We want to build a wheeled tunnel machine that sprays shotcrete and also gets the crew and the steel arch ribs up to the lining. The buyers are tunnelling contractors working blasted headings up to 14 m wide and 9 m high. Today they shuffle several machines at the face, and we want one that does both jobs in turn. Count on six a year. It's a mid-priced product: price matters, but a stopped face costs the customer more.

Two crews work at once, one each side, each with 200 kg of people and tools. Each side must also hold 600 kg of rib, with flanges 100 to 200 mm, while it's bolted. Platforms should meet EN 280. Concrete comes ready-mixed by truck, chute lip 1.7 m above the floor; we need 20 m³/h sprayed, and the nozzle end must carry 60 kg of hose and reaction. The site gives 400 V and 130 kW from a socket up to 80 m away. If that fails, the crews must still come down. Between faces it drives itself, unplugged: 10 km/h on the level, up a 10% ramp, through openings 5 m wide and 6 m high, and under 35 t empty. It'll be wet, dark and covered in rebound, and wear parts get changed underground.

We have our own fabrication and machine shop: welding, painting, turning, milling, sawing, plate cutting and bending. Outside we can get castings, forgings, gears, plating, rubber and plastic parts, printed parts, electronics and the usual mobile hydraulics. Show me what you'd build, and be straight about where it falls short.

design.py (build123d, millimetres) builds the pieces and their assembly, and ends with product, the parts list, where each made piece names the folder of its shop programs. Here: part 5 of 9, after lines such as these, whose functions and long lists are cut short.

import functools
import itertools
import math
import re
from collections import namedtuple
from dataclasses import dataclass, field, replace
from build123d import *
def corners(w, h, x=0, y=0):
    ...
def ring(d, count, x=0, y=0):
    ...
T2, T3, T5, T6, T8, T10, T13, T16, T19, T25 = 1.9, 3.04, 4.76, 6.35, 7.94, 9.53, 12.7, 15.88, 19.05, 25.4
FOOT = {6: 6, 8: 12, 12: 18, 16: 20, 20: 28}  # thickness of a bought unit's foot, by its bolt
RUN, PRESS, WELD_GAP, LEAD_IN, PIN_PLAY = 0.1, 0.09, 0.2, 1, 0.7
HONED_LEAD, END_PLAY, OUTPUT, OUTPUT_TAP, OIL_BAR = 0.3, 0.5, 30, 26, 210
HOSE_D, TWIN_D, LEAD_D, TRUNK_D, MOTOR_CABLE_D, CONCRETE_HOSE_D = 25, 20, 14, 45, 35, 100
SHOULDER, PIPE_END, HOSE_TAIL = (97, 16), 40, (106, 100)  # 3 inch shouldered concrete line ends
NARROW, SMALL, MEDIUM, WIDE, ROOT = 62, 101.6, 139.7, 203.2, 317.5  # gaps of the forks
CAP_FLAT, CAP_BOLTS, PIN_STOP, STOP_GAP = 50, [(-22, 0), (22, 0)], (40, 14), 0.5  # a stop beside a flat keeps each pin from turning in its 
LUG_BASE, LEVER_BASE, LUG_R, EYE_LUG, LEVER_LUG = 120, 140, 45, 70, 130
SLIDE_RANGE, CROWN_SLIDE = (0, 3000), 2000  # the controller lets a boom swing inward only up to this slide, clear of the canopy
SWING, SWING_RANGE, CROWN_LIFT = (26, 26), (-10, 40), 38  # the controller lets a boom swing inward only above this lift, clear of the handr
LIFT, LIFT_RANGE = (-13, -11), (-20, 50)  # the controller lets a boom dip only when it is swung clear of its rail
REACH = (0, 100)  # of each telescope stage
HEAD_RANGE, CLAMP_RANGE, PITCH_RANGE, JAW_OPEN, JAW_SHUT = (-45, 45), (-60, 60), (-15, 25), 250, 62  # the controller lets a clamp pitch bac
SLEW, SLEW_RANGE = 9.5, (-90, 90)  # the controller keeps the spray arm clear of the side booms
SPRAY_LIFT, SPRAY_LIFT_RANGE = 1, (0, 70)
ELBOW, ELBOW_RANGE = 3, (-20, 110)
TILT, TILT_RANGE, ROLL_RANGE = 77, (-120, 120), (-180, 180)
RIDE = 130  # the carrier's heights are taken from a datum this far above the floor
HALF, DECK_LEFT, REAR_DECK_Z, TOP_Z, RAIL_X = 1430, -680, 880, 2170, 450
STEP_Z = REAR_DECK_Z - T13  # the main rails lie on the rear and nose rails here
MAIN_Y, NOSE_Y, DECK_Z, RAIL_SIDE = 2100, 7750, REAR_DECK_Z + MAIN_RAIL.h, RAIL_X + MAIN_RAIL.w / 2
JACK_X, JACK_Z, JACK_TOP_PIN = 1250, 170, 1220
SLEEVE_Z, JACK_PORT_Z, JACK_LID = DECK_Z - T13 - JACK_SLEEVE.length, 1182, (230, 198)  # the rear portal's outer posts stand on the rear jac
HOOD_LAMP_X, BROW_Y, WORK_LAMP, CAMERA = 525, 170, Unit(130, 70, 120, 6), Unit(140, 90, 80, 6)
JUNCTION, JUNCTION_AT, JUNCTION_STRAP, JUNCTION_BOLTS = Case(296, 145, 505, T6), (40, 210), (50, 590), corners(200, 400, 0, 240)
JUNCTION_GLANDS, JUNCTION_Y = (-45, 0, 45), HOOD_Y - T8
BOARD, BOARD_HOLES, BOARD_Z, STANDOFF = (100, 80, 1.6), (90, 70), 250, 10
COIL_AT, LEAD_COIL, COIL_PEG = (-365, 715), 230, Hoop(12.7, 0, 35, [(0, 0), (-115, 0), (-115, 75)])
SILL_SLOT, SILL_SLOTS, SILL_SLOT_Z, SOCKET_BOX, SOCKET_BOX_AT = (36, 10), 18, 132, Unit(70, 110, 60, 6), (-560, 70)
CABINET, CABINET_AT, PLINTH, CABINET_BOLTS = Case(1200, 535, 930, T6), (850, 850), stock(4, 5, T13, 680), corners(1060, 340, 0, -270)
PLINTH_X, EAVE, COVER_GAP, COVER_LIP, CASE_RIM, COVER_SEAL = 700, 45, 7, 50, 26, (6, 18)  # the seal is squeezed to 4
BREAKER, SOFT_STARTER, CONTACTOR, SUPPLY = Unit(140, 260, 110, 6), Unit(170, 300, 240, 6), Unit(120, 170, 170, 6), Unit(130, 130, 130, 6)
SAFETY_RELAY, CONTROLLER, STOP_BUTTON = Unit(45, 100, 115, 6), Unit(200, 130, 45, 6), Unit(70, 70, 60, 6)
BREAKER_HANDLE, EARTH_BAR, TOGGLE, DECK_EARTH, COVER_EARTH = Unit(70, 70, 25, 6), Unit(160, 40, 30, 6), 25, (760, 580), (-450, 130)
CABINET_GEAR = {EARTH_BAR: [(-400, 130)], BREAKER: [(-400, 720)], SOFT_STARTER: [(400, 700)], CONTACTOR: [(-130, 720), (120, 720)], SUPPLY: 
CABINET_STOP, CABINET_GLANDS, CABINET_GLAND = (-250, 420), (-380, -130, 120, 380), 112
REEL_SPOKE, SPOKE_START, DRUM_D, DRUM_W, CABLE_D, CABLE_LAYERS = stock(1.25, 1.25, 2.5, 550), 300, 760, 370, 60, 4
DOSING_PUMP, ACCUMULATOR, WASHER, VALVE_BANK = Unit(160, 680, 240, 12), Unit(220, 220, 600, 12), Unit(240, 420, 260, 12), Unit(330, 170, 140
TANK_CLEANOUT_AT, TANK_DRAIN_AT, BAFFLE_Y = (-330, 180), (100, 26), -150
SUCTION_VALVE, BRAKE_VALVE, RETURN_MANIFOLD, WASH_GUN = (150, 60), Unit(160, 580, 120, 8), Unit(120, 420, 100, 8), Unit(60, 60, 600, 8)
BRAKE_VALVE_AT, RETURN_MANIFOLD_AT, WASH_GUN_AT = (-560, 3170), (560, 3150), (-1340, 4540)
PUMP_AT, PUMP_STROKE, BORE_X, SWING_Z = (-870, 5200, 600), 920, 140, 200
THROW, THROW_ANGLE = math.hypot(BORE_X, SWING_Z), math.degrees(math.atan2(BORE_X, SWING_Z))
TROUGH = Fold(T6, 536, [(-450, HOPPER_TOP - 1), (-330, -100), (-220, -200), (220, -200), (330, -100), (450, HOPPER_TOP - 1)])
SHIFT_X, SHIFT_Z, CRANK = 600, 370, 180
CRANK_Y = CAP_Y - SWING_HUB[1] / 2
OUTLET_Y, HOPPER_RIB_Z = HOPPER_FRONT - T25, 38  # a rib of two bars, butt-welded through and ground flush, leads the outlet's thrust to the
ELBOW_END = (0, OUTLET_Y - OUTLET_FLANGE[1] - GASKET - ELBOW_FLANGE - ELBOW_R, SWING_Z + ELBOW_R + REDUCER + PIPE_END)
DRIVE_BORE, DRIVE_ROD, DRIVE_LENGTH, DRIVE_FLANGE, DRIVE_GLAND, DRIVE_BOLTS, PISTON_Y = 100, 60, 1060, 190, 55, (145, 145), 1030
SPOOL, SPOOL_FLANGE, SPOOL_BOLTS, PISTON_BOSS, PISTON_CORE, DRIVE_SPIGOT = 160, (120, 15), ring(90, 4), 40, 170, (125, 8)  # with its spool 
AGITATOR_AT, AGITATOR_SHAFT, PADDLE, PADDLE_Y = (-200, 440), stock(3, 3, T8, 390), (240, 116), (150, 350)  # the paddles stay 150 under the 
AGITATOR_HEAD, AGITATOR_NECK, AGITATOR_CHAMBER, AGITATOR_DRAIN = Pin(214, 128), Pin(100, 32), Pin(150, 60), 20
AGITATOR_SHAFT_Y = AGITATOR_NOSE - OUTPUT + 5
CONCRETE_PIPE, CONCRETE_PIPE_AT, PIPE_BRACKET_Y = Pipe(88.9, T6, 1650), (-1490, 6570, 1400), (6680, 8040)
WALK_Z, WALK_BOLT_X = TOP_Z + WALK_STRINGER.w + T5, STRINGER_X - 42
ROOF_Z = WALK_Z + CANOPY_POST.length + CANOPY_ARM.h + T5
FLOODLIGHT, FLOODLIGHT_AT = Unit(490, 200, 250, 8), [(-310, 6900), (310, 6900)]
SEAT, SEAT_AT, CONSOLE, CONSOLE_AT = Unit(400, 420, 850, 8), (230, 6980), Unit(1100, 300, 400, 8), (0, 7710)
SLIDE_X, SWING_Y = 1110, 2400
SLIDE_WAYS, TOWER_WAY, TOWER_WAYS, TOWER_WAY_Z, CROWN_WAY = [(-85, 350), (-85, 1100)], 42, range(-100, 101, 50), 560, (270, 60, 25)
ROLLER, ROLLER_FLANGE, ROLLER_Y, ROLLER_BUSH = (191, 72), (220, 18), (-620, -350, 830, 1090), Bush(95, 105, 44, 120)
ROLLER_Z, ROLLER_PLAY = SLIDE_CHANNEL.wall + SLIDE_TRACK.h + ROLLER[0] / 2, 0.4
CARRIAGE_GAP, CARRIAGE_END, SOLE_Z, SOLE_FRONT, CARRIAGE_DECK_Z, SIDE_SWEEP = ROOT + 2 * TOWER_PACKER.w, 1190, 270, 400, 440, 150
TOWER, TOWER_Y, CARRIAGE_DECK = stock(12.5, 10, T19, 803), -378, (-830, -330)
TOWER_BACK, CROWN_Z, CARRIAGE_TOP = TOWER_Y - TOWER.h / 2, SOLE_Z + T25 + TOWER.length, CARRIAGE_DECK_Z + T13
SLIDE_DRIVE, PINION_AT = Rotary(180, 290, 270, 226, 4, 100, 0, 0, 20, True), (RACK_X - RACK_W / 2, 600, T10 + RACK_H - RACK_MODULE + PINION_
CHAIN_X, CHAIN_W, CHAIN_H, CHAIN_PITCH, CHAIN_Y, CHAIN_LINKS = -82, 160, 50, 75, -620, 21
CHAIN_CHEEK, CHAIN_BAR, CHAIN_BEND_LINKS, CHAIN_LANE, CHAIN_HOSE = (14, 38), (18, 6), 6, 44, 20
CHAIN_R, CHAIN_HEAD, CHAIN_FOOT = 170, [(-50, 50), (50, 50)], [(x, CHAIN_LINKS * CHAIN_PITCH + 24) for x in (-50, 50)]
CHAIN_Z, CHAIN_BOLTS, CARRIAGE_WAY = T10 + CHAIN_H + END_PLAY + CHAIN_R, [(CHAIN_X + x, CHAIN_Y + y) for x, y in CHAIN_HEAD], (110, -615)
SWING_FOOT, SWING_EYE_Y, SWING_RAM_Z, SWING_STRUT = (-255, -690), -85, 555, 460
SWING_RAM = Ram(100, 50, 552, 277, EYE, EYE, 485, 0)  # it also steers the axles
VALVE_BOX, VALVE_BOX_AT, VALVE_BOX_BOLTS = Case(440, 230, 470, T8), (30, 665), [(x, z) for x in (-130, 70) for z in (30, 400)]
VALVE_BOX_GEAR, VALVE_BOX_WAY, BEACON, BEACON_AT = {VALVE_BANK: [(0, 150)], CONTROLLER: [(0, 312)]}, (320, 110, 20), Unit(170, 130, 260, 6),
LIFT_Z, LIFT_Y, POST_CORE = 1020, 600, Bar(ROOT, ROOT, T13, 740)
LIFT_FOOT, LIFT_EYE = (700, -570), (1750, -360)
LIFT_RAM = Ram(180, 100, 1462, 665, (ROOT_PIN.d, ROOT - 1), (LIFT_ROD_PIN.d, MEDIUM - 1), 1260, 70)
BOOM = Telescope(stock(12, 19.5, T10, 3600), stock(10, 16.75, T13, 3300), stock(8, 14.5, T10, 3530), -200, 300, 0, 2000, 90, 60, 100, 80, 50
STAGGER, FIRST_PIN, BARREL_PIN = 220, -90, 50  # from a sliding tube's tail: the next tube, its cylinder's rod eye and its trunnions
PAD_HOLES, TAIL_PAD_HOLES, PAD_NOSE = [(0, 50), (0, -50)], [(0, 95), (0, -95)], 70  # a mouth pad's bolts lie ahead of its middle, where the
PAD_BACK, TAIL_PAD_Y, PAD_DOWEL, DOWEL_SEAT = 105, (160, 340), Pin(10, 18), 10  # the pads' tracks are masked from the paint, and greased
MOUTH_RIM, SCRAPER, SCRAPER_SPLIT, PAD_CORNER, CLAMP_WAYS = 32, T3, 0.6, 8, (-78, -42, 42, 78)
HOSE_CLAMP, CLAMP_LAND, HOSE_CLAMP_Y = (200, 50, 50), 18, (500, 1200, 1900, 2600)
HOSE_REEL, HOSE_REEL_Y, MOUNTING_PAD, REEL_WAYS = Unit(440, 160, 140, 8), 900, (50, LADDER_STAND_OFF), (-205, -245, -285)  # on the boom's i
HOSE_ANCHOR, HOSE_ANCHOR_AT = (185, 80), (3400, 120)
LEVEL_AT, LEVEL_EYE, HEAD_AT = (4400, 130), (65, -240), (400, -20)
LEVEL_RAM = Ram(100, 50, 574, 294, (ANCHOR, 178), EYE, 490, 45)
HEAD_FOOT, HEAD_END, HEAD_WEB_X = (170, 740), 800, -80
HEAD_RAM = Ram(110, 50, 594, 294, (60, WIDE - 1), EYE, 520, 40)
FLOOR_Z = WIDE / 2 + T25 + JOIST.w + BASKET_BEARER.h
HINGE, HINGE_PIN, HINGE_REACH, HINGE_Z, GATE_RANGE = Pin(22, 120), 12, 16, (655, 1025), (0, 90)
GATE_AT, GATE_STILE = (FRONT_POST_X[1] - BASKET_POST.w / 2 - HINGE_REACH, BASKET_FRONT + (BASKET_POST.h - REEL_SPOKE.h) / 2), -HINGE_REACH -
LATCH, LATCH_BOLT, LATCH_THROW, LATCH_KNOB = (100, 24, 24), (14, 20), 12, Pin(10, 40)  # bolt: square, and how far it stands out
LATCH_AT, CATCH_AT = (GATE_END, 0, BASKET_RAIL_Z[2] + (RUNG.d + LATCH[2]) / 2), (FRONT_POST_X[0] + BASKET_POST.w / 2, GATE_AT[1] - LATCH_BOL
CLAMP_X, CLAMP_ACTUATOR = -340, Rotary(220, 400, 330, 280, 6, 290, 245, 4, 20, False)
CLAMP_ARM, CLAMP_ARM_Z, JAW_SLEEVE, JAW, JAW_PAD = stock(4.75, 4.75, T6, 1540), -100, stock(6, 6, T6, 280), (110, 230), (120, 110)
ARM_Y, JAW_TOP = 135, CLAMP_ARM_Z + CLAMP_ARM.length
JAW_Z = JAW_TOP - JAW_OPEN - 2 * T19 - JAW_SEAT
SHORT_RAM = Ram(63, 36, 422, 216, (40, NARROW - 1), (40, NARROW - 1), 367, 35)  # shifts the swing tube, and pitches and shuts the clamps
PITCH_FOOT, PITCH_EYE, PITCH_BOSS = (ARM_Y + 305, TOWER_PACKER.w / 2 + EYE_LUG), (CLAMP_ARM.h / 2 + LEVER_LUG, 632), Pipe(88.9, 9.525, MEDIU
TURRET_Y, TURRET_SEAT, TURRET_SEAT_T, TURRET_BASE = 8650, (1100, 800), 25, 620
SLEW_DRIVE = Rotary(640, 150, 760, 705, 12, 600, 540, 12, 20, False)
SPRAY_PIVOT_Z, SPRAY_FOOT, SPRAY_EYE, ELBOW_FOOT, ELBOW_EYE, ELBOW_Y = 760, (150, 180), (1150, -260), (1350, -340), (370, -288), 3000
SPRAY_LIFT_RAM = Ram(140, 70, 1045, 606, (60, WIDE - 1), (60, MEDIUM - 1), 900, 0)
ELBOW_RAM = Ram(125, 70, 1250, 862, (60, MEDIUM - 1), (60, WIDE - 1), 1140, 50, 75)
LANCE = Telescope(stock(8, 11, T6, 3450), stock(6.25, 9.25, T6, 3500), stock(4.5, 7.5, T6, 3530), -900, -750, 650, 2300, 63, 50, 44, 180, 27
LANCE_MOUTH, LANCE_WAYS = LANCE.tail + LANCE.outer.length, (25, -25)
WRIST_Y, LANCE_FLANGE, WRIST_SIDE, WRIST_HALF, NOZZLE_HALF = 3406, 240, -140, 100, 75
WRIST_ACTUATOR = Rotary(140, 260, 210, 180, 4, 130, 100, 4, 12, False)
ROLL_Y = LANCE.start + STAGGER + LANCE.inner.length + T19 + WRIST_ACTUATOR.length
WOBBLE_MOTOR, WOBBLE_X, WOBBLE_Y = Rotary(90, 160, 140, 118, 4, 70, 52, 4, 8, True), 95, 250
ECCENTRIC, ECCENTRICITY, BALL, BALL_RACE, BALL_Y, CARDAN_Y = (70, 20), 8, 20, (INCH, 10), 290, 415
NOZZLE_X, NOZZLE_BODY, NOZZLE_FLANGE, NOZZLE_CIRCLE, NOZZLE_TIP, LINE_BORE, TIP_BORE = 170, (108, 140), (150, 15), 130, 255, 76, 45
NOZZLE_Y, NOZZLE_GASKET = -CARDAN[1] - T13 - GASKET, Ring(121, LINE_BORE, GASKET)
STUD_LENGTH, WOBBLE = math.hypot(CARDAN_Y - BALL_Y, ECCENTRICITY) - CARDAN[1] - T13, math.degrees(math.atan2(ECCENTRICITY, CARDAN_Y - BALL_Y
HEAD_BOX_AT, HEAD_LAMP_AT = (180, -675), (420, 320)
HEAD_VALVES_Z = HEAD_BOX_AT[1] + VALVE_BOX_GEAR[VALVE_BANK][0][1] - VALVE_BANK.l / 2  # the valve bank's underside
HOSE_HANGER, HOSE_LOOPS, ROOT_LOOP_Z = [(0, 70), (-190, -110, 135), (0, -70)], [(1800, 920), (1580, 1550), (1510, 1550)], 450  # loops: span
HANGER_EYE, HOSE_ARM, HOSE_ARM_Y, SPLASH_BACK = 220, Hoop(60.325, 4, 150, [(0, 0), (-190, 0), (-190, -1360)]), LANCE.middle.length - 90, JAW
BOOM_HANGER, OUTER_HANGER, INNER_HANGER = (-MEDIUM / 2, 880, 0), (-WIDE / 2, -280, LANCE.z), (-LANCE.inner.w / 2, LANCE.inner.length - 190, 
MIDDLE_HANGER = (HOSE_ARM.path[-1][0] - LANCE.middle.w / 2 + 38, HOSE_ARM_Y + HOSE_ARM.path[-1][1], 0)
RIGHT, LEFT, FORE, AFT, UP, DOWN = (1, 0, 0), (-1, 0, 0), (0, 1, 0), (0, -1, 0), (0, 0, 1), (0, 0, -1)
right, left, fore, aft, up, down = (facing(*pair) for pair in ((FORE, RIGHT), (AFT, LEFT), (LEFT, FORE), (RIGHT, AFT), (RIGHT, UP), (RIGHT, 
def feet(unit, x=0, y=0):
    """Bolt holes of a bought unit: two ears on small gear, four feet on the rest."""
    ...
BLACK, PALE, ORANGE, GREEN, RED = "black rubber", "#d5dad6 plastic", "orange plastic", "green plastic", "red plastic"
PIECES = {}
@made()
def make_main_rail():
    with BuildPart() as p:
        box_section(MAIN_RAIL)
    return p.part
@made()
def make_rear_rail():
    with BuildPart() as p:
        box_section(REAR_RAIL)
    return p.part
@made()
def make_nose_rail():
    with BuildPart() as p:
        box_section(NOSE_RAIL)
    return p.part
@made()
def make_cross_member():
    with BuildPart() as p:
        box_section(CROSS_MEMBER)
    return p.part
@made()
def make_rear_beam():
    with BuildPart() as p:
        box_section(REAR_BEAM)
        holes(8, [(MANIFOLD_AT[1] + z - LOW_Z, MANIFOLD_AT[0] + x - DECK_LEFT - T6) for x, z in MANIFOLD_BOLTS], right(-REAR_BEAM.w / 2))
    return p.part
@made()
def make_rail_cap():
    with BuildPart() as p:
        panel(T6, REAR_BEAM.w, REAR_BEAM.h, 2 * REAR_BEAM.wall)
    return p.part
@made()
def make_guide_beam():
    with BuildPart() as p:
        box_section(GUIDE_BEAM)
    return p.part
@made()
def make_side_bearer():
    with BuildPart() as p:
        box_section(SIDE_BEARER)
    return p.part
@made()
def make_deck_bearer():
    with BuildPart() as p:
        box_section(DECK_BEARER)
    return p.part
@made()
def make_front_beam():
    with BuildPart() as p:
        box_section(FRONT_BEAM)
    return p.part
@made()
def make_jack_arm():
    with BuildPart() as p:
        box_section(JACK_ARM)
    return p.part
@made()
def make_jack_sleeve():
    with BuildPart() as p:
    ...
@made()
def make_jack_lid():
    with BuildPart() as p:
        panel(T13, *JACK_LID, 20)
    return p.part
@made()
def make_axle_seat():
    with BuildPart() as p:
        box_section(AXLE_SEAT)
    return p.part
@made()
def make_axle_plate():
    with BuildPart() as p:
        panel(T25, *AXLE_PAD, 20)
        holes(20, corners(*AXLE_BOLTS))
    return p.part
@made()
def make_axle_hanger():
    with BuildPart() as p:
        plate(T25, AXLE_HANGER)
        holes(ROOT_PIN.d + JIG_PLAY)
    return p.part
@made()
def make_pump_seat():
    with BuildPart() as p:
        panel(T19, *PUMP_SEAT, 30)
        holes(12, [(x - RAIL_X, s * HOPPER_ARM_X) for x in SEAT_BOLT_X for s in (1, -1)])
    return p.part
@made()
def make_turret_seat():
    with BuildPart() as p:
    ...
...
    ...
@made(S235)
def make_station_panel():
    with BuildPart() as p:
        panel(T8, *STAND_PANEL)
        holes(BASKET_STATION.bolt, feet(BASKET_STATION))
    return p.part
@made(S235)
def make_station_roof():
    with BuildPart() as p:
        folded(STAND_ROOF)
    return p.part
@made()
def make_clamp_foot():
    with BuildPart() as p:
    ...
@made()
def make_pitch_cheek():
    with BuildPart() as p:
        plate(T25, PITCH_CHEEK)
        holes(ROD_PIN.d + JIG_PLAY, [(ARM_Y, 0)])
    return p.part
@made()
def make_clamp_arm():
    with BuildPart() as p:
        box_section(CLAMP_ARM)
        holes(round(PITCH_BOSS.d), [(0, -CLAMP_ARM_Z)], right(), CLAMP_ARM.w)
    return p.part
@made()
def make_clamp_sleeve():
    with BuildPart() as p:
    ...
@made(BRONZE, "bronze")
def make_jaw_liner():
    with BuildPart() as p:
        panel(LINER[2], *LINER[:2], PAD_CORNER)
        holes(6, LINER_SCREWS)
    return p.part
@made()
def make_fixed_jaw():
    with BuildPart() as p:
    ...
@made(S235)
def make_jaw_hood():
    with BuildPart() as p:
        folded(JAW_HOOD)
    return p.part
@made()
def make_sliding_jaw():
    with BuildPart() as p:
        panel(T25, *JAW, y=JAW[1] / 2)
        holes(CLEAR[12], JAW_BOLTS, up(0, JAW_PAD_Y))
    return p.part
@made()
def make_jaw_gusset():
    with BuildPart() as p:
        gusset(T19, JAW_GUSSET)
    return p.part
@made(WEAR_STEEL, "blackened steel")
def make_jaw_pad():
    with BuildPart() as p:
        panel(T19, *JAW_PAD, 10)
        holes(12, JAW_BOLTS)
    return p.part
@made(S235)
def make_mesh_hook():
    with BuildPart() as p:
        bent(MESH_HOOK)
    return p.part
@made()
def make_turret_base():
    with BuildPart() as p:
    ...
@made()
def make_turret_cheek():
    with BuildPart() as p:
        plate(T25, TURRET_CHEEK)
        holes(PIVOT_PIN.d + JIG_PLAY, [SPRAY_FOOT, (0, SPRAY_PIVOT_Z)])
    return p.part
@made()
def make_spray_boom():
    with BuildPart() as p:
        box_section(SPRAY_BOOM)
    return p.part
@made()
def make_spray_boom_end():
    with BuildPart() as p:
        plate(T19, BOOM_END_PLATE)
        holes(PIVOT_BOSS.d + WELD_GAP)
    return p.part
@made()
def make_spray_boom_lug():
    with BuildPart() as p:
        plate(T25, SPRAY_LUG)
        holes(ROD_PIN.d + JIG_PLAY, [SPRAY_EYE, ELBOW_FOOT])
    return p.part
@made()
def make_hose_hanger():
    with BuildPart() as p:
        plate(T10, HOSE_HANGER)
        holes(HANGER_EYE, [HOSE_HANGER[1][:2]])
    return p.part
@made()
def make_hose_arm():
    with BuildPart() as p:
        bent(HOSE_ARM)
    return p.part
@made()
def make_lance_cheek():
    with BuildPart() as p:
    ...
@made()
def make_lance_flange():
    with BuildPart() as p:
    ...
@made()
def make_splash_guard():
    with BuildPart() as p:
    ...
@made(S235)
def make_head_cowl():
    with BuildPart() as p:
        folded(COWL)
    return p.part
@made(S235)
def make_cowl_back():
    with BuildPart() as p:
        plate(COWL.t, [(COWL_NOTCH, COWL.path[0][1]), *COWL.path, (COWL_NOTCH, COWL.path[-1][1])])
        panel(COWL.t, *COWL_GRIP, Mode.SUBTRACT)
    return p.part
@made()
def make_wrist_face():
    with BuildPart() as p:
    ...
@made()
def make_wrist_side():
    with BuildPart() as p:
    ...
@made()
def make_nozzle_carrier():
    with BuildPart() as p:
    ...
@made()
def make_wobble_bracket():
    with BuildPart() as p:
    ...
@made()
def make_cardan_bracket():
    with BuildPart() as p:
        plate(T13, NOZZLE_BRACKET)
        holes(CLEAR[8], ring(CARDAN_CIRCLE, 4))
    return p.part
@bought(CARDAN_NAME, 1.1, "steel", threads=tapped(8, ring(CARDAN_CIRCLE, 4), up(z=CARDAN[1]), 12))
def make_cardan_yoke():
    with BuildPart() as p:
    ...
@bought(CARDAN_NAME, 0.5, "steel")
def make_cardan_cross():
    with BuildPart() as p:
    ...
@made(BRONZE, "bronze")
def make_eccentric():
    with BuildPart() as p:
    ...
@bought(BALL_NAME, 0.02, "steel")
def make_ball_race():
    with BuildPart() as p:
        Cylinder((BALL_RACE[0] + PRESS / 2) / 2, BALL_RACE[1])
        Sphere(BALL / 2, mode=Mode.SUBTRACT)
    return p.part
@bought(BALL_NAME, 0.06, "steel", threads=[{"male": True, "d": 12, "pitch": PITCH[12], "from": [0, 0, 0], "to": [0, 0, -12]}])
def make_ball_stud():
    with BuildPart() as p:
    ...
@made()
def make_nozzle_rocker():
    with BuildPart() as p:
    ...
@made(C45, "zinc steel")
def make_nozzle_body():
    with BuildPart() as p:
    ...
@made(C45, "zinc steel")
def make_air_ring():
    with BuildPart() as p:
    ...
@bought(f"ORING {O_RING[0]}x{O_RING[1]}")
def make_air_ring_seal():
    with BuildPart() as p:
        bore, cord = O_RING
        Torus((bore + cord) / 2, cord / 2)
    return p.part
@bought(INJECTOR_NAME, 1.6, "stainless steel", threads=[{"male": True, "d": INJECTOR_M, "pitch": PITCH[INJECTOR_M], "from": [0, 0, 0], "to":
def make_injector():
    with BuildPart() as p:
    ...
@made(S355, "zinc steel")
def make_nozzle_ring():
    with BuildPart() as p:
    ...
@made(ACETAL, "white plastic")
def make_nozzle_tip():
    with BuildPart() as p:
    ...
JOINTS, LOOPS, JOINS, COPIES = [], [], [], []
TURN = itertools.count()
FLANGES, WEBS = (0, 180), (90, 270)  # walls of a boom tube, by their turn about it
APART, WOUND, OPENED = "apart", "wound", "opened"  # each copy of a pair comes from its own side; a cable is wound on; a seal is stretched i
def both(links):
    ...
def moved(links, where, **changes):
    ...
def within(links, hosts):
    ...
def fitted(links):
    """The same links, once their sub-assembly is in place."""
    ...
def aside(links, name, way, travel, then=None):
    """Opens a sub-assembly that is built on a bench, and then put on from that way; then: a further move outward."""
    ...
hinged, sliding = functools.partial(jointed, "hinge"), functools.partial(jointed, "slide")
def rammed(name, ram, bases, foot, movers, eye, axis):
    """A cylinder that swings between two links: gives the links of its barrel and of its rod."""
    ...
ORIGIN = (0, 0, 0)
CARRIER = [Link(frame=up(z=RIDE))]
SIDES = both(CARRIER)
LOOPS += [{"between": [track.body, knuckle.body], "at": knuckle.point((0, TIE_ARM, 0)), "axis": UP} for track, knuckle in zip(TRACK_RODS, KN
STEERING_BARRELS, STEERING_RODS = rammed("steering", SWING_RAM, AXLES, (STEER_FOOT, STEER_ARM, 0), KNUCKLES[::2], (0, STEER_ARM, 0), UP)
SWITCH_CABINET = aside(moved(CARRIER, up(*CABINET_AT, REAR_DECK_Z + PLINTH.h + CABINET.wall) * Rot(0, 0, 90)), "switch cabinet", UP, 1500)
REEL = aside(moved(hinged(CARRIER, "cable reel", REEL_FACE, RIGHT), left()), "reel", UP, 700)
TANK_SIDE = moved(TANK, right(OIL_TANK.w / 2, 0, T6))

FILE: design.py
PUMP = aside(moved(CARRIER, up(*PUMP_AT) * Rot(0, 0, -90)), "concrete pump", AFT, 3200)
SWING_VALVE = hinged(PUMP, "swing tube", (0, 0, SWING_Z), FORE, -THROW_ANGLE, (-THROW_ANGLE, THROW_ANGLE))
SWING_PIPE, SWING_CRANK = aside(SWING_VALVE, "swing tube", (20, 0, 19), 300, then=(180, 0, 620)), aside(SWING_VALVE, "swing crank", FORE, 500)
SHIFT_FOOT = (SHIFT_X - EYE_LUG, CRANK_Y, SHIFT_Z)
SHIFT_BARREL, SHIFT_ROD = rammed("shift", SHORT_RAM, PUMP, SHIFT_FOOT, SWING_VALVE, (0, CRANK_Y, CRANK), FORE)
AGITATOR_FACE = (AGITATOR_AT[0], OUTLET_Y - AGITATOR_HEAD.length + OUTPUT, AGITATOR_AT[1])
AGITATOR_SEAT = moved(PUMP, fore(*AGITATOR_FACE) * up(z=-OUTPUT))
AGITATOR = aside(hinged(PUMP, "agitator", AGITATOR_FACE, FORE), "agitator drive", AFT, 250)
PADDLES = aside(moved(fitted(AGITATOR), fore(0, AGITATOR_SHAFT_Y)), "agitator", UP, 100, then=(0, 500, 0))
WATER_BOX = aside(PUMP, "water box", FORE, 1200)
CLEANOUTS = moved(PUMP, down(0, -T25 - TROUGH.width / 2, TROUGH.path[2][1])) + moved(TANK_SIDE, up(*TANK_CLEANOUT_AT))
OUTLET = aside(moved(PUMP, aft(0, OUTLET_Y, SWING_Z)), "outlet", UP, 150)
PISTONS = sliding(both(WATER_BOX), "piston", (BORE_X, PISTON_Y, 0), AFT, (0, PUMP_STROKE), (0, PUMP_STROKE))
SPOOL_FIXINGS = [face * Pos(*bolt) for face in (fore(0, PISTON_BOSS + SPOOL_FLANGE[1]), aft(0, PISTON_BOSS + SPOOL - SPOOL_FLANGE[1])) for bolt in SPOOL_BOLTS]

RAILS = moved(SIDES, up(SLIDE_X, SWING_Y, TOP_Z))
CARRIAGES = aside(sliding(RAILS, "slide", ORIGIN, FORE, 0, SLIDE_RANGE), "carriage", FORE, 5300)
PINIONS = hinged(CARRIAGES, "slide pinion", PINION_AT, LEFT)
ROLLERS = [roller for carriage in CARRIAGES for side, s in (("outer", 1), ("inner", -1)) for end, y in zip(("rear", "second", "third", "front"), ROLLER_Y)
           for roller in moved(hinged([carriage], f"{side} {end} roller", (s * (CARRIAGE_GAP / 2 + T25 + ROLLER_PLAY), y, ROLLER_Z), RIGHT), Rot(0, 90 * s, 0))]
ROLLER_SEATS = [replace(roller, body=roller.tag + "slide") for roller in ROLLERS]
VALVE_BOXES = aside(moved(CARRIAGES, up(), side=1), "valve box", UP, 900)
VALVE_BOXES = moved(VALVE_BOXES, up(VALVE_BOX_AT[0], TOWER_BACK, VALVE_BOX_AT[1]))
RAISED = {side.tag + joint: CROWN_LIFT - lift for side, lift in zip(SIDES, LIFT) for joint in ("lift", "levelling")}
POSTS = aside(hinged(CARRIAGES, "swing", (0, 0, LIFT_Z), DOWN, SWING, SWING_RANGE, after=RAISED), "swing post", FORE, 1700)
SWING_EYE = (-ROOT / 2 - T25 - LEVER_LUG, SWING_EYE_Y, SWING_RAM_Z - LIFT_Z)
SWING_BARRELS, SWING_RODS = rammed("swing", SWING_RAM, CARRIAGES, (*SWING_FOOT, SWING_RAM_Z), POSTS, SWING_EYE, UP)
BOOMS = aside(hinged(within(POSTS, CARRIER), "lift", (0, LIFT_Y, 0), RIGHT, LIFT, LIFT_RANGE), "boom", UP, 1200)
LIFT_BARRELS, LIFT_RODS = rammed("lift", LIFT_RAM, within(POSTS, BOOMS), (0, *LIFT_FOOT), BOOMS, (0, *LIFT_EYE), RIGHT)
MIDDLES = aside(sliding(BOOMS, "first telescope", (0, BOOM.start, 0), FORE, REACH, (0, BOOM.stroke)), "middle tube", FORE, 3400)
INNERS = aside(sliding(MIDDLES, "second telescope", (0, STAGGER, 0), FORE, REACH, (0, BOOM.stroke)), "inner tube", FORE, 3300)
LEVEL_PIN, LEVEL_FOOT = (0, LEVEL_AT[0] - BOOM.start - STAGGER, LEVEL_AT[1]), (0, nose_pin(BOOM), -BOOM.spread)
LEVELS = aside(hinged(within(INNERS, CARRIER), "levelling", LEVEL_PIN, LEFT, LIFT, LIFT_RANGE), "knuckle", FORE, 500)
LEVEL_BARRELS, LEVEL_RODS = rammed("levelling", LEVEL_RAM, within(INNERS, CARRIER), LEVEL_FOOT, LEVELS, (0, *LEVEL_EYE), RIGHT)
HEADS = aside(hinged(fitted(LEVELS), "head swing", (0, *HEAD_AT), UP, SWING, HEAD_RANGE), "basket", FORE, 1100)
HEAD_EYE = (SMALL / 2 + T19 + LEVER_LUG, *HEAD_AT)
HEAD_BARRELS, HEAD_RODS = rammed("head", HEAD_RAM, fitted(HEADS), (*HEAD_FOOT, 0), LEVELS, HEAD_EYE, UP)
BASKET_FLOORS = moved(HEADS, up(z=FLOOR_Z + T3))
BASKETS = moved(BASKET_FLOORS, up(z=T6))
GATES = [gate for basket in BASKETS for gate in hinged([basket], "gate", (*GATE_AT, 0), UP, 0, GATE_RANGE, holds_by="hand", after={basket.tag + "gate latch": LATCH_THROW})]
GATE_LATCHES = sliding(GATES, "gate latch", LATCH_AT, RIGHT, 0, (0, LATCH_THROW), holds_by="hand")
CLAMP_FACE = (CLAMP_X, HEAD_END + T25 + CLAMP_ACTUATOR.length, 0)
CLAMPS = aside(hinged(fitted(HEADS), "clamp roll", CLAMP_FACE, FORE, 0, CLAMP_RANGE), "rib clamp", FORE, 200)
CLAMP_ARMS = aside(hinged(CLAMPS, "clamp pitch", (0, ARM_Y, 0), LEFT, 0, PITCH_RANGE), "clamp arm", UP, 300)
PITCH_BARRELS, PITCH_RODS = rammed("pitch", SHORT_RAM, CLAMPS, (0, *PITCH_FOOT), CLAMP_ARMS, (0, *PITCH_EYE), RIGHT)
JAWS = aside(sliding(CLAMP_ARMS, "jaw", (0, 0, JAW_Z), UP, 0, (0, JAW_OPEN - JAW_SHUT)), "jaw", UP, 500)
JAW_RAM_X = -JAW_SLEEVE.w / 2 - EYE_LUG
JAW_FOOT = (-CLAMP_ARM.w / 2 - EYE_LUG, 0, JAW_Z - SHORT_RAM.closed)
JAW_BARRELS, JAW_RODS = rammed("jaw", SHORT_RAM, CLAMP_ARMS, JAW_FOOT, JAWS, (JAW_RAM_X, 0, 0), AFT)

SLEW_FACE = (0, TURRET_Y, STEP_Z + TURRET_SEAT_T + SLEW_DRIVE.length)
TURRET = aside(hinged(CARRIER, "slew", SLEW_FACE, DOWN, SLEW, SLEW_RANGE), "turret", UP, 500)
ARM = aside(hinged(fitted(TURRET), "spray lift", (0, 0, SPRAY_PIVOT_Z), RIGHT, SPRAY_LIFT, SPRAY_LIFT_RANGE), "spray boom", FORE, 700)
ARM_BARREL, ARM_ROD = rammed("spray lift", SPRAY_LIFT_RAM, fitted(TURRET), (0, *SPRAY_FOOT), ARM, (0, *SPRAY_EYE), RIGHT)
LANCE_OUTER = aside(hinged(fitted(ARM), "elbow", (0, ELBOW_Y, 0), LEFT, ELBOW, ELBOW_RANGE), "lance", UP, 600)
ELBOW_BARREL, ELBOW_ROD = rammed("elbow", ELBOW_RAM, fitted(ARM), (0, *ELBOW_FOOT), LANCE_OUTER, (0, *ELBOW_EYE), LEFT)
LANCE_MIDDLE = aside(sliding(LANCE_OUTER, "first lance slide", (0, LANCE.start, LANCE.z), FORE, 0, (0, LANCE.stroke)), "lance middle tube", FORE, 3200)
LANCE_INNER = aside(sliding(LANCE_MIDDLE, "second lance slide", (0, STAGGER, 0), FORE, 0, (0, LANCE.stroke)), "lance inner tube", FORE, 3200)
HEAD_PANEL = moved(LANCE_INNER, up(0, LANCE.inner.length - SPLASH_BACK, -LANCE.inner.h / 2))
HEAD_COWL = aside(within(HEAD_PANEL, CARRIER), "head cowl", UP, 600)
HEAD_BOX = moved(aside(within(HEAD_PANEL, CARRIER), "head valve box", DOWN, 600), up(HEAD_BOX_AT[0], -T8, HEAD_BOX_AT[1]))
ROLL_FACE, TILT_FACE = (0, ROLL_Y - LANCE.start - STAGGER, 0), (WRIST_SIDE + T13 + WRIST_ACTUATOR.length, WRIST_Y - ROLL_Y, 0)
WRIST = aside(hinged(within(LANCE_INNER, CARRIER), "nozzle roll", ROLL_FACE, FORE, 0, ROLL_RANGE), "wrist bracket", FORE, 100)
SPRAY_HEAD = aside(hinged(fitted(WRIST), "nozzle tilt", TILT_FACE, RIGHT, TILT, TILT_RANGE), "nozzle carrier", RIGHT, 100)
WOBBLE_FACE, CARDAN_AT = (WOBBLE_X, WOBBLE_Y + OUTPUT, 0), (WOBBLE_X, CARDAN_Y, 0)
WOBBLER = aside(hinged(fitted(SPRAY_HEAD), "wobble", WOBBLE_FACE, FORE), "wobble drive", AFT, 70)
SPIDER = hinged(fitted(SPRAY_HEAD), "nozzle nod", CARDAN_AT, RIGHT, -WOBBLE)
NOZZLE = aside(hinged(SPIDER, "nozzle", ORIGIN, UP), "nozzle", RIGHT, 300)
LOOPS.append({"between": ["nozzle", "wobble"], "type": "ball", "at": SPRAY_HEAD[0].point((WOBBLE_X, BALL_Y, ECCENTRICITY)), "axis": SPRAY_HEAD[0].way(FORE)})
DELIVERY_PIPE = aside(moved(CARRIER, fore(*CONCRETE_PIPE_AT) * up(z=CONCRETE_PIPE.length / 2)), "delivery pipe", FORE, 100)
LINE_JOINTS = [*moved(fitted(PUMP), up(*ELBOW_END)), *moved(fitted(DELIVERY_PIPE), down(z=-CONCRETE_PIPE.length / 2 - PIPE_END)),
               *moved(fitted(DELIVERY_PIPE), up(z=CONCRETE_PIPE.length / 2 + PIPE_END)), *moved(NOZZLE, aft(NOZZLE_X, NOZZLE_Y - NOZZLE_BODY[1]))]
MIXER = moved(NOZZLE, aft(NOZZLE_X, NOZZLE_Y))

# ---- Fitting copies: the lines of the assembly stand in the order in which the machine is built
Copy = namedtuple("Copy", "name title link place solid box turn")


def put(link, make, place, turn, way, travel=None, then=None, joins=()):
    solid = place * make()
    copy = Copy(f"{make.title}-{sum(c.title == make.title for c in COPIES) + 1}", make.title, link, place, solid, solid.bounding_box(optimal=False), turn)
    for kind, titles in joins:
        near = [c for c in COPIES if c.title in titles.split(", ") and c.link.body == link.body and max(*(c.box.min - copy.box.max), *(copy.box.min - c.box.max)) < 1]
        JOINS.extend([copy.name, c.name, kind] for c in near if c.solid.distance_to(solid) < 1)
    COPIES.append(copy)
    if way is None:
        link.steps[-1]["put"].append(copy.name)
    elif isinstance(way, str):
        link.steps.append({"turn": turn, "put": [copy.name], "in_place": way})
    else:
        own = (place.inverse() * Pos(place.position + way)).position
        depth = sum(abs(a) * b for a, b in zip(own, make().bounding_box(optimal=False).size))
        travel = travel or round(depth + 5)
        link.steps.append({"turn": turn, "put": [copy.name], **({"path": [way * travel, link.point(then) - link.point()]} if then else {"from": way, "travel": travel})})
    return solid


def turned_over(make):
    """Brings a piece to lie as its own mirror image does, by its plane of symmetry."""
    middle = make().bounding_box().center()
    off = [round(abs(v), 4) for v in make().center(CenterOf.MASS) - middle]
    return [Pos(-2 * middle.X, 0, 0), Pos(0, 2 * middle.Y, 0) * Rot(0, 0, 180), Pos(0, 0, 2 * middle.Z) * Rot(0, 180, 0)][off.index(min(off))]


def seat(link, make, where):
    return link.place(where) * (Location() if link.side > 0 else turned_over(make))


def fit(links, make, *places, way=None, travel=None, then=None, **joins):
    """A copy at each place on each link. It comes from way, or along its own z axis; then: a further move outward; joins name the pieces it is joined to."""
    places = places or [up()]
    middle = sum((where.position for where in places), Vector()) / len(places)
    for link, where in itertools.product(links, places):
        own = where.z_axis.direction
        toward = own * math.copysign(1, own.dot(where.position - middle)) if way == APART else way or own
        yield put(link, make, seat(link, make, where), (next(TURN),), way if way in (WOUND, OPENED) else link.way(toward), travel, then, joins.items())


def joined(links, make, where, mates, **joins):
    """A further part of a bought unit: it goes in with the piece named in mates that lies nearest."""
    for link in links:
        place = seat(link, make, where)
        mate = min((c for c in COPIES if c.title == mates), key=lambda c: (c.box.center() - place.position).length)
        step = next(s for s in mate.link.steps if mate.name in s.get("put", ()))
        solid = put(replace(link, steps=[step]), make, place, mate.turn, None, joins=joins.items())
        COPIES[-1] = COPIES[-1]._replace(link=replace(link, steps=mate.link.steps))
        yield solid


def on_each(title, make, *places, travel=None, then=None, last=0, **joins):
    """Copies on every copy of the piece named that has none yet, or on the last few, fitted straight after it."""
    served = {c.turn[:-1] for c in COPIES}
    for host in [c for c in COPIES if c.title == title and c.turn not in served][-last:]:
        for where in places:
            yield put(host.link, make, host.place * where, (*host.turn, next(TURN)), (host.place * where).z_axis.direction, travel, then, joins.items())

def stops(title, make, flat, z=0):
    """A stop beside the flat of every pin named, at z along it; it is welded on with the plate that it lies on."""
    for pin in [c for c in COPIES if c.title == title]:
        place = pin.place * Pos(0, flat + STOP_GAP, z)
        under = (place * Pos(0, PIN_STOP[1] / 2, -1)).position
        for host in [c for c in COPIES if c.link.body == pin.link.body and "folder" in PIECES[c.title] and max(*(c.box.min - under), *(under - c.box.max)) < 0 and c.solid.is_inside(under)]:
            yield put(host.link, make, place, (*host.turn, next(TURN)), place.z_axis.direction, joins=[("weld", host.title)])


def spots(points, face=up()):
    return [face * Pos(x, y) for x, y in points]


def grips(points, face=up()):
    """Upright handles on a face."""
    return [spot * right() for spot in spots(points, face)]


def fork(face, gap, t, turn=0):
    """Two plates, gap apart about a place."""
    return [face * Pos(0, 0, z) * Rot(0, 0, turn) for z in (gap / 2, -gap / 2 - t)]


def pinned(face, pin):
    """A headed pin through the fork at a place: its head lies on the near plate."""
    return face * Pos(0, 0, (pin.length - PIN_PLAY) / 2)


def ends(face, length):
    return [face * up(z=length / 2), face * down(z=-length / 2)]


def centred(face, length):
    return face * Pos(0, 0, -length / 2)


def walls(bar, slider, y, z=0, out=0, turns=FLANGES + WEBS):
    """Places on the walls of a boom tube, over the tracks of the tube that slides."""
    return [Pos(0, y, z) * Rot(0, a, 0) * Pos(x, 0, (bar.w if a in WEBS else bar.h) / 2 + out) for a in turns for x in tracks(slider, slider.h if a in WEBS else slider.w)]


def pads(bar, slider, mouth, z, depth, turns=FLANGES + WEBS):
    """Places in a tube's mouth, at a depth inside its walls."""
    return walls(bar, slider, mouth - PAD_BACK - PAD_NOSE, z, -bar.wall - depth, turns)


def pad_bolts(bar, slider, mouth, z=0, turns=FLANGES + WEBS):
    return [bolt for pad in walls(bar, slider, mouth - PAD_BACK, z, 0, turns) for bolt in spots(PAD_HOLES, pad)]


def tail_pads(bar, shim=0, turns=FLANGES + WEBS):
    return [pad for a in turns for pad in walls(bar, bar, TAIL_PAD_Y[a in WEBS], 0, shim, [a])]


def pad_nipples(bar, slider, mouth, start, z=0):
    return walls(bar, slider, mouth - PAD_BACK, z, 0, FLANGES[1:]) + walls(bar, slider, start + TAIL_PAD_Y[0], z, 0, FLANGES[:1])


def foot_bolts(unit):
    return spots(feet(unit), up(z=FOOT[unit.bolt]))


def flange_bolts(drive):
    return spots(ring(drive.circle, drive.bolts), down(z=flange_z(drive)) if drive.nose else up(z=flange_z(drive) + FOOT[drive.m]))


def output_bolts(drive, face):
    return spots(ring(drive.out_circle, drive.out_bolts), face)


def cover_fixings(case):
    return [face(s * (case.w / 2 + T3), y, z) for face, s in ((right, 1), (left, -1)) for y, z in cover_screws(case)]


def last_turn(step):
    return step["turn"] if "put" in step else max(map(last_turn, step["steps"]))


def in_order(steps):
    for step in sorted(steps, key=last_turn):
        if "group" in step:
            yield {"group": step["group"], "steps": list(in_order(step["steps"]))}
        yield {"put": step.get("put") or ["@" + step["group"]], **{word: step[word] for word in ("from", "travel", "path", "in_place") if word in step}}


def driven(links, fixed, moving, rated, peak, speed, brake=True, first=1):
    return [{"joint": link.body, "by": [f"{fixed}-{k}", f"{moving}-{k}"], "rated": rated, "peak": peak, "speed": speed, "brake": brake} for k, link in enumerate(links, first)]


def by_cylinder(links, name, *ratings, **more):
    return driven(links, f"{name} cylinder barrel", f"{name} cylinder rod", *ratings, **more)


def side_booms(slide, swing, lift, reach, roll, pitch, jaw):
    """Both booms alike, their baskets level and square; the lift is taken from the horizontal."""
    moves = {"slide": slide, "swing": swing, "head swing": swing, "first telescope": reach, "second telescope": reach, "clamp roll": roll, "clamp pitch": pitch, "jaw": jaw}
    return {side.tag + joint: value for side, rest in zip(SIDES, LIFT) for joint, value in {**moves, "lift": lift - rest, "levelling": lift - rest}.items()}


def spray_arm(slew, lift, elbow, reach, roll, tilt):
    return {"slew": slew, "spray lift": lift, "elbow": elbow, "first lance slide": reach, "second lance slide": reach, "nozzle roll": roll, "nozzle tilt": tilt}


def pumping(stroke):
    return {"right piston": stroke % 2 * PUMP_STROKE, "left piston": -(stroke % 2) * PUMP_STROKE, "agitator": 180 * stroke, "wobble": 720 * stroke}


# ---- Cables and hoses
TRAY_Z = TOP_Z + 35  # lines lie on the portal beams, under the walkway
UNDER_CABINET_Z, AISLE_X, GLAND_X = REAR_DECK_Z + 45, 662, CABINET_AT[0] + CABINET.depth / 2
PUMPS_TOP, CLAMP_WAY_Z = DECK_Z + 440, (BOOM.outer.h + HOSE_CLAMP[2]) / 2
EARTH_FACE = -CABINET.wall - EARTH_BAR.h
RETURN_TOP = DECK_Z + RETURN_MANIFOLD.h
RISER_Y, CHAIN_END_Y, CHAIN_END_Z = SWING_Y + SLIDE_WAYS[1][1], SWING_Y + CHAIN_Y + CHAIN_LINKS * CHAIN_PITCH, TOP_Z + 40
HOSE_BEND = 4  # radius in diameters


def laid(link, points, radius):
    """Points and directions of a line that is clipped along a link, its corners rounded."""
    points = [link.point(p) for p in points]
    legs = [b - a for a, b in itertools.pairwise(points)]
    wants = [0, *(radius * math.tan(math.radians(a.get_angle(b) / 2)) for a, b in itertools.pairwise(legs)), 0]
    shares = [min(1, leg.length / (a + b or 1)) for leg, a, b in zip(legs, wants, wants[1:])]
    backs = [0, *(want * min(pair) for want, pair in zip(wants[1:], itertools.pairwise(shares))), 0]
    for k, leg in enumerate(legs):
        way = leg.normalized()
        yield [link.body, points[k] + way * backs[k], way]
        if leg.length - backs[k] - backs[k + 1] > 1:
            yield [link.body, points[k + 1] - way * backs[k + 1], way]


def line(d, finish, *runs, bend=HOSE_BEND):
    """A cable or hose on each side. A run is links and points on them; from run to run it hangs free."""
    count = max(len(links) for links, *_ in runs)
    return [{"d": d, "finish": finish, "through": [stop for links, *points in runs for stop in laid(links[k % len(links)], points, bend * d)]} for k in range(count)]


def from_cabinet(unit, copy, gland, z, shift=0):
    """From the face of a switch unit down through a gland, and forward between hood and cabinet at height z."""
    (x, high), y = CABINET_GEAR[unit][copy], CABINET_AT[1] + CABINET_GLANDS[gland] + shift
    face, low = CABINET_AT[0] + CABINET.wall + unit.h, REAR_DECK_Z + PLINTH.h
    return [(face, CABINET_AT[1] + x + shift, low + high - 35), (max(GLAND_X, face + 130), CABINET_AT[1] + x + shift, low + high - 35), (GLAND_X + 15, y, UNDER_CABINET_Z),
            (AISLE_X, y, UNDER_CABINET_Z), (AISLE_X, 1500, z)]


def in_cabinet(a, b, out, shift=0):
    """A link between the faces of two switch units."""
    (x0, z0), (x1, z1) = (CABINET_GEAR[unit][copy] for unit, copy in (a, b))
    return moved(SWITCH_CABINET, Pos(shift, 0, 35)), (x0, -CABINET.wall - a[0].h, z0), (x0, -out, z0), (x1, -out, z1), (x1, -CABINET.wall - b[0].h, z1)


def from_junction_box(k):
    """From a terminal of the relay board down through a gland."""
    x, z = JUNCTION_AT[0] + JUNCTION_GLANDS[k], REAR_DECK_Z + JUNCTION_AT[1]
    y = JUNCTION_Y - JUNCTION.depth / 2
    return [(x, 0, z + BOARD_Z - BOARD[1] / 2), (x, 0, z + 160), (x, y, z + 60), (x, y, z - 90)]


def from_changeover(x, y, z):
    """From a port of the changeover, in the front half of the brake valve block, up to height z."""
    return [(BRAKE_VALVE_AT[0] + x, BRAKE_VALVE_AT[1] + y, high) for high in (DECK_Z + BRAKE_VALVE.h, z)]


def in_chain(x):
    """A hose round a drag chain's bend and along its run."""
    r, low, turns = CHAIN_R - CHAIN_H / 2, T10 + (CHAIN_H + CHAIN_CHEEK[1] + CHAIN_HOSE) / 2, [math.pi * k / CHAIN_BEND_LINKS for k in range(CHAIN_BEND_LINKS + 1)]
    return line(CHAIN_HOSE, BLACK, (CARRIAGES, *((x, CHAIN_Y - r * math.sin(a), CHAIN_Z + r * math.cos(a)) for a in turns), *((x, CHAIN_Y + k * CHAIN_PITCH, low) for k in (1, 1.5))),
                (RAILS, *((x, CHAIN_Y + (CHAIN_LINKS - back) * CHAIN_PITCH, low) for back in (1, 0.5))))


def into_chain(x, z, back=0):
    """From height z up through a slide's floor to the fixed end of its drag chain."""
    return [(x, RISER_Y - back, z), (x, RISER_Y - back, CHAIN_END_Z), (x, CHAIN_END_Y, CHAIN_END_Z)]


def into_jack(side, y):
    """Over the deck's edge, and through the sleeve's outer wall to the cylinder's head."""
    return [(side * 1415, y, 1400), (side * 1415, y, JACK_PORT_Z + 30), (side * 1385, y, JACK_PORT_Z), (side * (JACK_X + 23), y, JACK_PORT_Z)]


def over_post(x, off=0):
    """From the valve box up through the tower, over the king pin and down between the post's cheeks, with a bight for swing and lift."""
    return ((CARRIAGES, (x, off - 585, 730), (x, off - 610, TOWER_WAY_Z + off), (x, TOWER_Y - off, TOWER_WAY_Z + off), (x, TOWER_Y - off, 1230 + off), (x, -250, 1230 + off)),
            (POSTS, (x, 90, 240), (x, 390, 300), (x, 390, 120), (x, 190, 120), (x, 190, 10)))


def over_reel(d, k, x, off=0):
    """To the valve block under the basket. The spring reel keeps the run to the boom's nose taut, and pays it out as the boom extends."""
    lane, z, r, (y, high) = REEL_WAYS[k], 25 * (k - 1), HOSE_REEL.w / 2, HOSE_ANCHOR_AT
    yield from line(d, BLACK, over_post(x, off)[0], (POSTS, (x, 20, 330 + z), (x, 150, 330 + z), (-320, 330 + z, 330 + z), (-320, 330 + z, -100)),
                    (BOOMS, (-320, 250, z - 150), (-320, 600, z), (-320, HOSE_REEL_Y - math.sqrt(45 ** 2 - z ** 2), z)))
    yield from line(d, BLACK, (BOOMS, (lane, HOSE_REEL_Y + math.sqrt(r ** 2 - high ** 2), high), (lane, HOSE_REEL_Y + 2 * r, high)),
                    (INNERS, (lane, y - 100, high), (lane, y + 350, high), (lane, y + 400, -150)), (HEADS, (25 * k, 170, -200), (25 * k, 240, -200)))


def along_boom(k, *end):
    x, beside = CLAMP_WAYS[k], corners(16, 16, TOWER_WAYS[4])[-k]
    return line(LEAD_D, BLACK, over_post(*beside)[0], (POSTS, (x, 100, 240), (x, 200, 240), (x, 330, 100), (x, 440, 230)), (BOOMS, (x, 150, 275), (x, 400, CLAMP_WAY_Z), (x, 2750, CLAMP_WAY_Z), *end))


def along_arm(x, z):
    """Through the four hangers of the spray arm; the loops between them pay out as it slews, bends and extends."""
    yield CARRIER, (-1000, 9140 - 1.3 * x, ROOT_LOOP_Z + z), (-972, 9151 - 1.3 * x, ROOT_LOOP_Z + z)
    for link, hanger, loop in zip((ARM, LANCE_OUTER, LANCE_MIDDLE, LANCE_INNER), (BOOM_HANGER, OUTER_HANGER, MIDDLE_HANGER, INNER_HANGER), (*HOSE_LOOPS, None)):
        eye = moved(link, Pos(*hanger) * Pos(HOSE_HANGER[1][0], 0, HOSE_HANGER[1][1]))
        yield eye, (x, -30, z), (x, 20, z)
        if loop:
            r, depth = loop[0] / 4, loop[1]
            yield eye, *((2 * x, y, -drop) for y, drop in ((r, r), (r, depth), (3 * r, depth), (3 * r, r)))


def round_wrist(y):
    """The loop under the wrist that lets the nozzle roll and tilt."""
    return HEAD_PANEL, (-360, 480 + y, -250), (-400, 850 + y, -570), (150, 850 + y, -570), (300, 480 + y, -540)


def round_turret(k, *end):
    """From the spray arm's valve bank, with an arch for the slew."""
    port, x, y = 1000 + 40 * k, 180 + 25 * k, 8110 + 22 * k
    return line(TWIN_D, BLACK, (CARRIER, (port, 7935, 1330), (port, y, 1330), (x, y, 1330), (x, 8100, 2050)), (TURRET, (x, -60, 1000), (x, -60, 880)), *end)


def to_lance(k):
    """The twin hose of a lance stage: along the spray boom, and in through the lance's tail."""
    x, y, z = LANCE_WAYS[k], LANCE.tail, 25 * k
    return round_turret(3 + k, (ARM, (250, 100, z - 10), (115, 450, 50 + z), (115, 2100, 50 + z), (175 + z, 2650, -100), (175 + z, 2850, -100)),
                        (LANCE_OUTER, (175 + z, 100, 100), (150 + z, 100, LANCE.z + 60), (150 + z, y - 100 - z, LANCE.z + 60), (x, y - 100 - z, LANCE.z), (x, y + 20, LANCE.z), (x, y + 55, LANCE.z - 10)))


def into_head(k):
    """Down beside the head's valve box, and up through its floor to the valve bank."""
    x, low = 15 + 35 * k, HEAD_BOX_AT[1] - 120 - 35 * k
    return [(-170 - x, -75, HEAD_BOX_AT[1]), (-170 - x, -75, low), (x, -75, low), (x, -75, HEAD_VALVES_Z)]


def head_loop(x, sway, drop, end):
    """A twin hose that hangs from the spray head's valve bank and rises to a drive."""
    return line(HOSE_D, PALE, (HEAD_PANEL, (x, -75, HEAD_VALVES_Z), (x, -75, -780), (x + 150, 20, -930), (sway, 150, 200 - drop), (sway + 170, 200, -drop),
                               (sway + 400, 200, 300 - drop), (520, 200, -700)), end, bend=8)


COIL = [(x, -25 - 4 * k, z) for k, (x, z) in enumerate(2 * ring(LEAD_COIL, 8, COIL_AT[0], REAR_DECK_Z + COIL_AT[1] - 85))]
MOUTH_ARCH = [(-110, 2850, 360), (-160, 3050, 470), (-190, 3400, 440), (-190, 3500, 330)]  # the grease lines lie in a spiral wrap here
CABLES = [
    # 400 V
    *line(CABLE_D, PALE, (CARRIER, (390, -4000, 30 - RIDE), (-900, -350, 30 - RIDE), (-1010, -70, 700), (-1030, -40, 1330), (-1090, 800, 1745)), bend=8),
    *line(CABLE_D, PALE, (REEL, (0, -DRUM_D / 2, T10 + DRUM_W / 2), (0, 0, T10 + DRUM_W / 2), ORIGIN)),
    *line(TRUNK_D, BLACK, (CARRIER, *from_cabinet(BREAKER, 0, 0, 1000), (710, 2050, 1000), (-780, 2050, 1000), (-780, 1355, 1215))),
    *line(MOTOR_CABLE_D, BLACK, (CARRIER, *from_cabinet(CONTACTOR, 0, 1, 1200), (AISLE_X, 2030, 1500), (350, 2150, 1860), (350, 2950, 1860), (120, 2950, 1860))),
    *line(MOTOR_CABLE_D, BLACK, (CARRIER, *from_cabinet(SOFT_STARTER, 0, 3, 1100), (AISLE_X, 2030, 1400), (420, 2150, 1920), (420, 4500, 1920))),
    *line(HOSE_D, ORANGE, in_cabinet((BREAKER, 0), (CONTACTOR, 0), 290)),
    *line(HOSE_D, ORANGE, in_cabinet((BREAKER, 0), (CONTACTOR, 1), 340)),
    *line(HOSE_D, ORANGE, in_cabinet((CONTACTOR, 1), (SOFT_STARTER, 0), 370)),
    *line(LEAD_D, ORANGE, in_cabinet((BREAKER, 0), (SUPPLY, 0), 210, 35)),
    # Earth: from the incoming cable to the bar, and on to the cover and the frame
    *line(LEAD_D, GREEN, (SWITCH_CABINET, (-440, -CABINET.wall - BREAKER.h, 620), (-440, -260, 620), (-420, -260, 130), (-420, EARTH_FACE, 130))),
    *line(LEAD_D, GREEN, (SWITCH_CABINET, (-460, EARTH_FACE, 130), (-460, -150, 130), (-550, -200, 500), (-550, -350, 500), (-450, -400, 130), (-450, -509, 130))),
    *line(LEAD_D, GREEN, (SWITCH_CABINET, (-360, EARTH_FACE, 130), (-360, -240, 130), (-360, -240, -110), (-270, 85, -110))),
    # 24 V and CAN
    *line(LEAD_D, BLACK, in_cabinet((SUPPLY, 0), (SAFETY_RELAY, 0), 200)),
    *line(LEAD_D, BLACK, in_cabinet((SAFETY_RELAY, 0), (CONTROLLER, 0), 190)),
    *line(LEAD_D, BLACK, (CARRIER, *from_cabinet(SUPPLY, 0, 0, 1150, -30), (AISLE_X, 1570, 1260), (815, 1570, 1260), (815, 1570, 1140))),
    *line(TWIN_D, BLACK, (CARRIER, (815, 1910, 1140), (815, 1910, 1260), (650, 2010, 1260), (400, 2010, 1260), (400, 1300, 1260), (230, 1300, 1260))),
    *line(LEAD_D, BLACK, (CARRIER, *from_cabinet(CONTROLLER, 0, 2, 1300, -30), (AISLE_X, 1650, 1420), (1170, 1650, 1420))),
    *line(LEAD_D, BLACK, (CARRIER, *from_cabinet(CONTROLLER, 0, 2, 1330, -10), (AISLE_X, 2060, 1330), (40, 2060, 1330), (40, 2245, 1330))),
    *line(LEAD_D, BLACK, (CARRIER, *from_cabinet(CONTROLLER, 0, 2, 1360, 10), (AISLE_X, 2030, 1600), (0, 2100, TRAY_Z), (*CONSOLE_AT, TRAY_Z), (*CONSOLE_AT, WALK_Z))),
    *line(LEAD_D, BLACK, (SIDES, (520, CONSOLE_AT[1] - CONSOLE.l / 2, 2320), (570, 6900, 2320), (570, 6900, ROOF_Z - 90), (*FLOODLIGHT_AT[1], ROOF_Z - 90), (*FLOODLIGHT_AT[1], ROOF_Z))),
    *line(TWIN_D, PALE, (CARRIER, *from_junction_box(0), (-60, -50, 920), (-170, -30, 980), (-160, -10, 1620), (20, -5, 1790), (450, 0, PUMPS_TOP), (700, 10, 1800), (780, 330, 1920), (740, 500, 1500),
                         (740, 940, UNDER_CABINET_Z), (GLAND_X, 990, UNDER_CABINET_Z), (GLAND_X, 1030, 1310), (900, 1030, 1310))),
    *line(LEAD_D, PALE, (CARRIER, *from_junction_box(1), (-50, -60, 720), (-250, -50, 1000), (-260, -40, 1290), (-480, -40, 1290), (-470, -60, 1080), (-300, -60, 1130), *COIL, *COIL[:4], (-560, -40, 1300), (SOCKET_BOX_AT[0], -10, REAR_DECK_Z + SOCKET_BOX_AT[1] + SOCKET_BOX.l / 2)), bend=9),
    *line(LEAD_D, PALE, (CARRIER, *from_junction_box(2), (150, -20, 930), (225, 10, 1000), (225, 10, 1760), (225, 150, 1935), (HOOD_LAMP_X - 30, 150, 1935))),
    *line(LEAD_D, PALE, (SIDES, (HOOD_LAMP_X - 32, 155, 1927), (400, 150, 1927), (280, 90, 1840), (160, 130, 1960), (CAMERA.w / 2, 125, 1955))),
    *line(LEAD_D, BLACK, (VALVE_BOXES + HEAD_BOX, (0, -70, 312), (0, -205, 312), (20, -205, 180), (20, -VALVE_BOX.wall - VALVE_BANK.h, 180))),
    *line(LEAD_D, BLACK, (VALVE_BOXES, (BEACON_AT[0], -50, 340), (*BEACON_AT, 340), (*BEACON_AT, VALVE_BOX.h + VALVE_BOX.wall))),
    *line(TWIN_D, BLACK, (CARRIER, *from_cabinet(CONTROLLER, 0, 2, 0, -50)[:-1], (AISLE_X, 180, 925), (900, 150, 980), (1290, -25, 910), (1410, -25, 450), (1200, 250, 440), (1080, 410, 440))),
    *line(LEAD_D, BLACK, (CARRIER, (-60, 2415, 1340), (-60, 2490, 1340), (-60, 2490, TRAY_Z), (-505, 2900, TRAY_Z), (-505, 5965, TRAY_Z), (-505, 5965, 1370), (-855, 5965, 1370))),
    *line(LEAD_D, BLACK, (CARRIER, (-1020, 6035, 1340), (-1020, 6260, 1340), (1050, 6260, 1340), (1050, 6865, 1340))),
    *line(LEAD_D, BLACK, (CARRIER, (1200, 7035, 1340), (1200, 7765, 1340))),
    *line(LEAD_D, BLACK, (CARRIER, (1150, 6865, 1340), (1150, 6150, 1340), (1025, 6150, 2070), (1025, 5355, 2070))),
    *line(LEAD_D, BLACK, (SIDES, (130, 2415, 1340), (130, 2490, 1340), (400, 2490, 1550), (985, 2750, 1900), *into_chain(985, 1900))),
    *line(LEAD_D, BLACK, (CARRIER, *from_cabinet(CONTROLLER, 0, 2, 1280, -20), (AISLE_X, 2035, 1290), (250, 2035, 1290), (250, 1700, 1210), (115, 1700, 1210))),  # engine and travel pump
    *line(LEAD_D, BLACK, (CARRIAGES, (0, -600, 420), (85, -600, 420), (85, -640, 600), (85, -590, 730))),
    # Stop circuit: contactors, cabinet button and hopper button
    *(cable for k in range(2) for cable in line(LEAD_D, RED, in_cabinet((SAFETY_RELAY, 0), (CONTACTOR, k), 240))),
    *line(LEAD_D, RED, (SWITCH_CABINET, (-100, -CABINET.wall - SAFETY_RELAY.h, 330), (-100, -220, 330), (CABINET_STOP[0], -400, CABINET_STOP[1]), (CABINET_STOP[0], -CABINET.depth - COVER_GAP, CABINET_STOP[1]))),
    *line(LEAD_D, RED, (CARRIER, *from_cabinet(SAFETY_RELAY, 0, 1, 1390, 5), (AISLE_X, 2030, 1650), (-530, 2100, TRAY_Z), (-530, 5740, TRAY_Z), (-530, 5740, 1310), (-1200, 5740, 1310), (-1320, 5785, 1310))),
    # Stop circuit: console button, and the travel pump's enable valve with the engine's fuel solenoid
    *line(LEAD_D, RED, (CARRIER, *from_cabinet(SAFETY_RELAY, 0, 1, 1410, -5), (AISLE_X, 2030, 1680), (25, 2100, TRAY_Z), (25, CONSOLE_AT[1], TRAY_Z), (25, CONSOLE_AT[1], WALK_Z))),
    *line(LEAD_D, RED, (CARRIER, *from_cabinet(SAFETY_RELAY, 0, 1, 1230, -15), (AISLE_X, 2050, 1230), (280, 2050, 1230), (280, 1620, 1210), (115, 1620, 1210))),
    # Stop circuit: the pilot shut-off valve of each bank, the brake release valve, and through the drag chains to the baskets' buttons
    *line(LEAD_D, RED, (CARRIER, *from_cabinet(SAFETY_RELAY, 0, 1, 1345, 15), (AISLE_X, 2080, 1355), (70, 2080, 1355), (70, 2245, 1355))),
    *line(LEAD_D, RED, (CARRIER, (-30, 2415, 1310), (-30, 2510, 1310), (-540, 2510, 1310), (-540, 2880, 1340))),
    *line(LEAD_D, RED, (SIDES, (105, 2415, 1360), (105, 2510, 1360), (400, 2510, 1580), (1005, 2710, 1900), *into_chain(1005, 1900, 40))),
    *line(LEAD_D, RED, (CARRIAGES, (0, -560, 420), (105, -590, 420), (105, -640, 600), (105, -590, 730))),
    *line(LEAD_D, RED, (CARRIER, (-85, 2415, 1340), (-85, 2470, 1340), (-85, 2470, TRAY_Z), (-490, 2800, TRAY_Z), (-490, 5950, TRAY_Z), (-490, 5950, 1365), (-855, 5950, 1365))),
    *line(LEAD_D, RED, (CARRIER, (-1050, 6035, 1340), (-1050, 6280, 1340), (1080, 6280, 1340), (1080, 6865, 1340))),
    *line(LEAD_D, RED, (CARRIER, (1225, 7035, 1340), (1225, 7765, 1340))),
    *line(LEAD_D, RED, (CARRIER, (1280, 7935, 1335), (1180, 8220, 1460), (-1180, 8220, 1460), (-1180, 8400, 1460)), *along_arm(20, 80),
          (HEAD_PANEL, (-235, 60, 70), (-280, 160, 70), (-300, 130, -200), *into_head(0))),
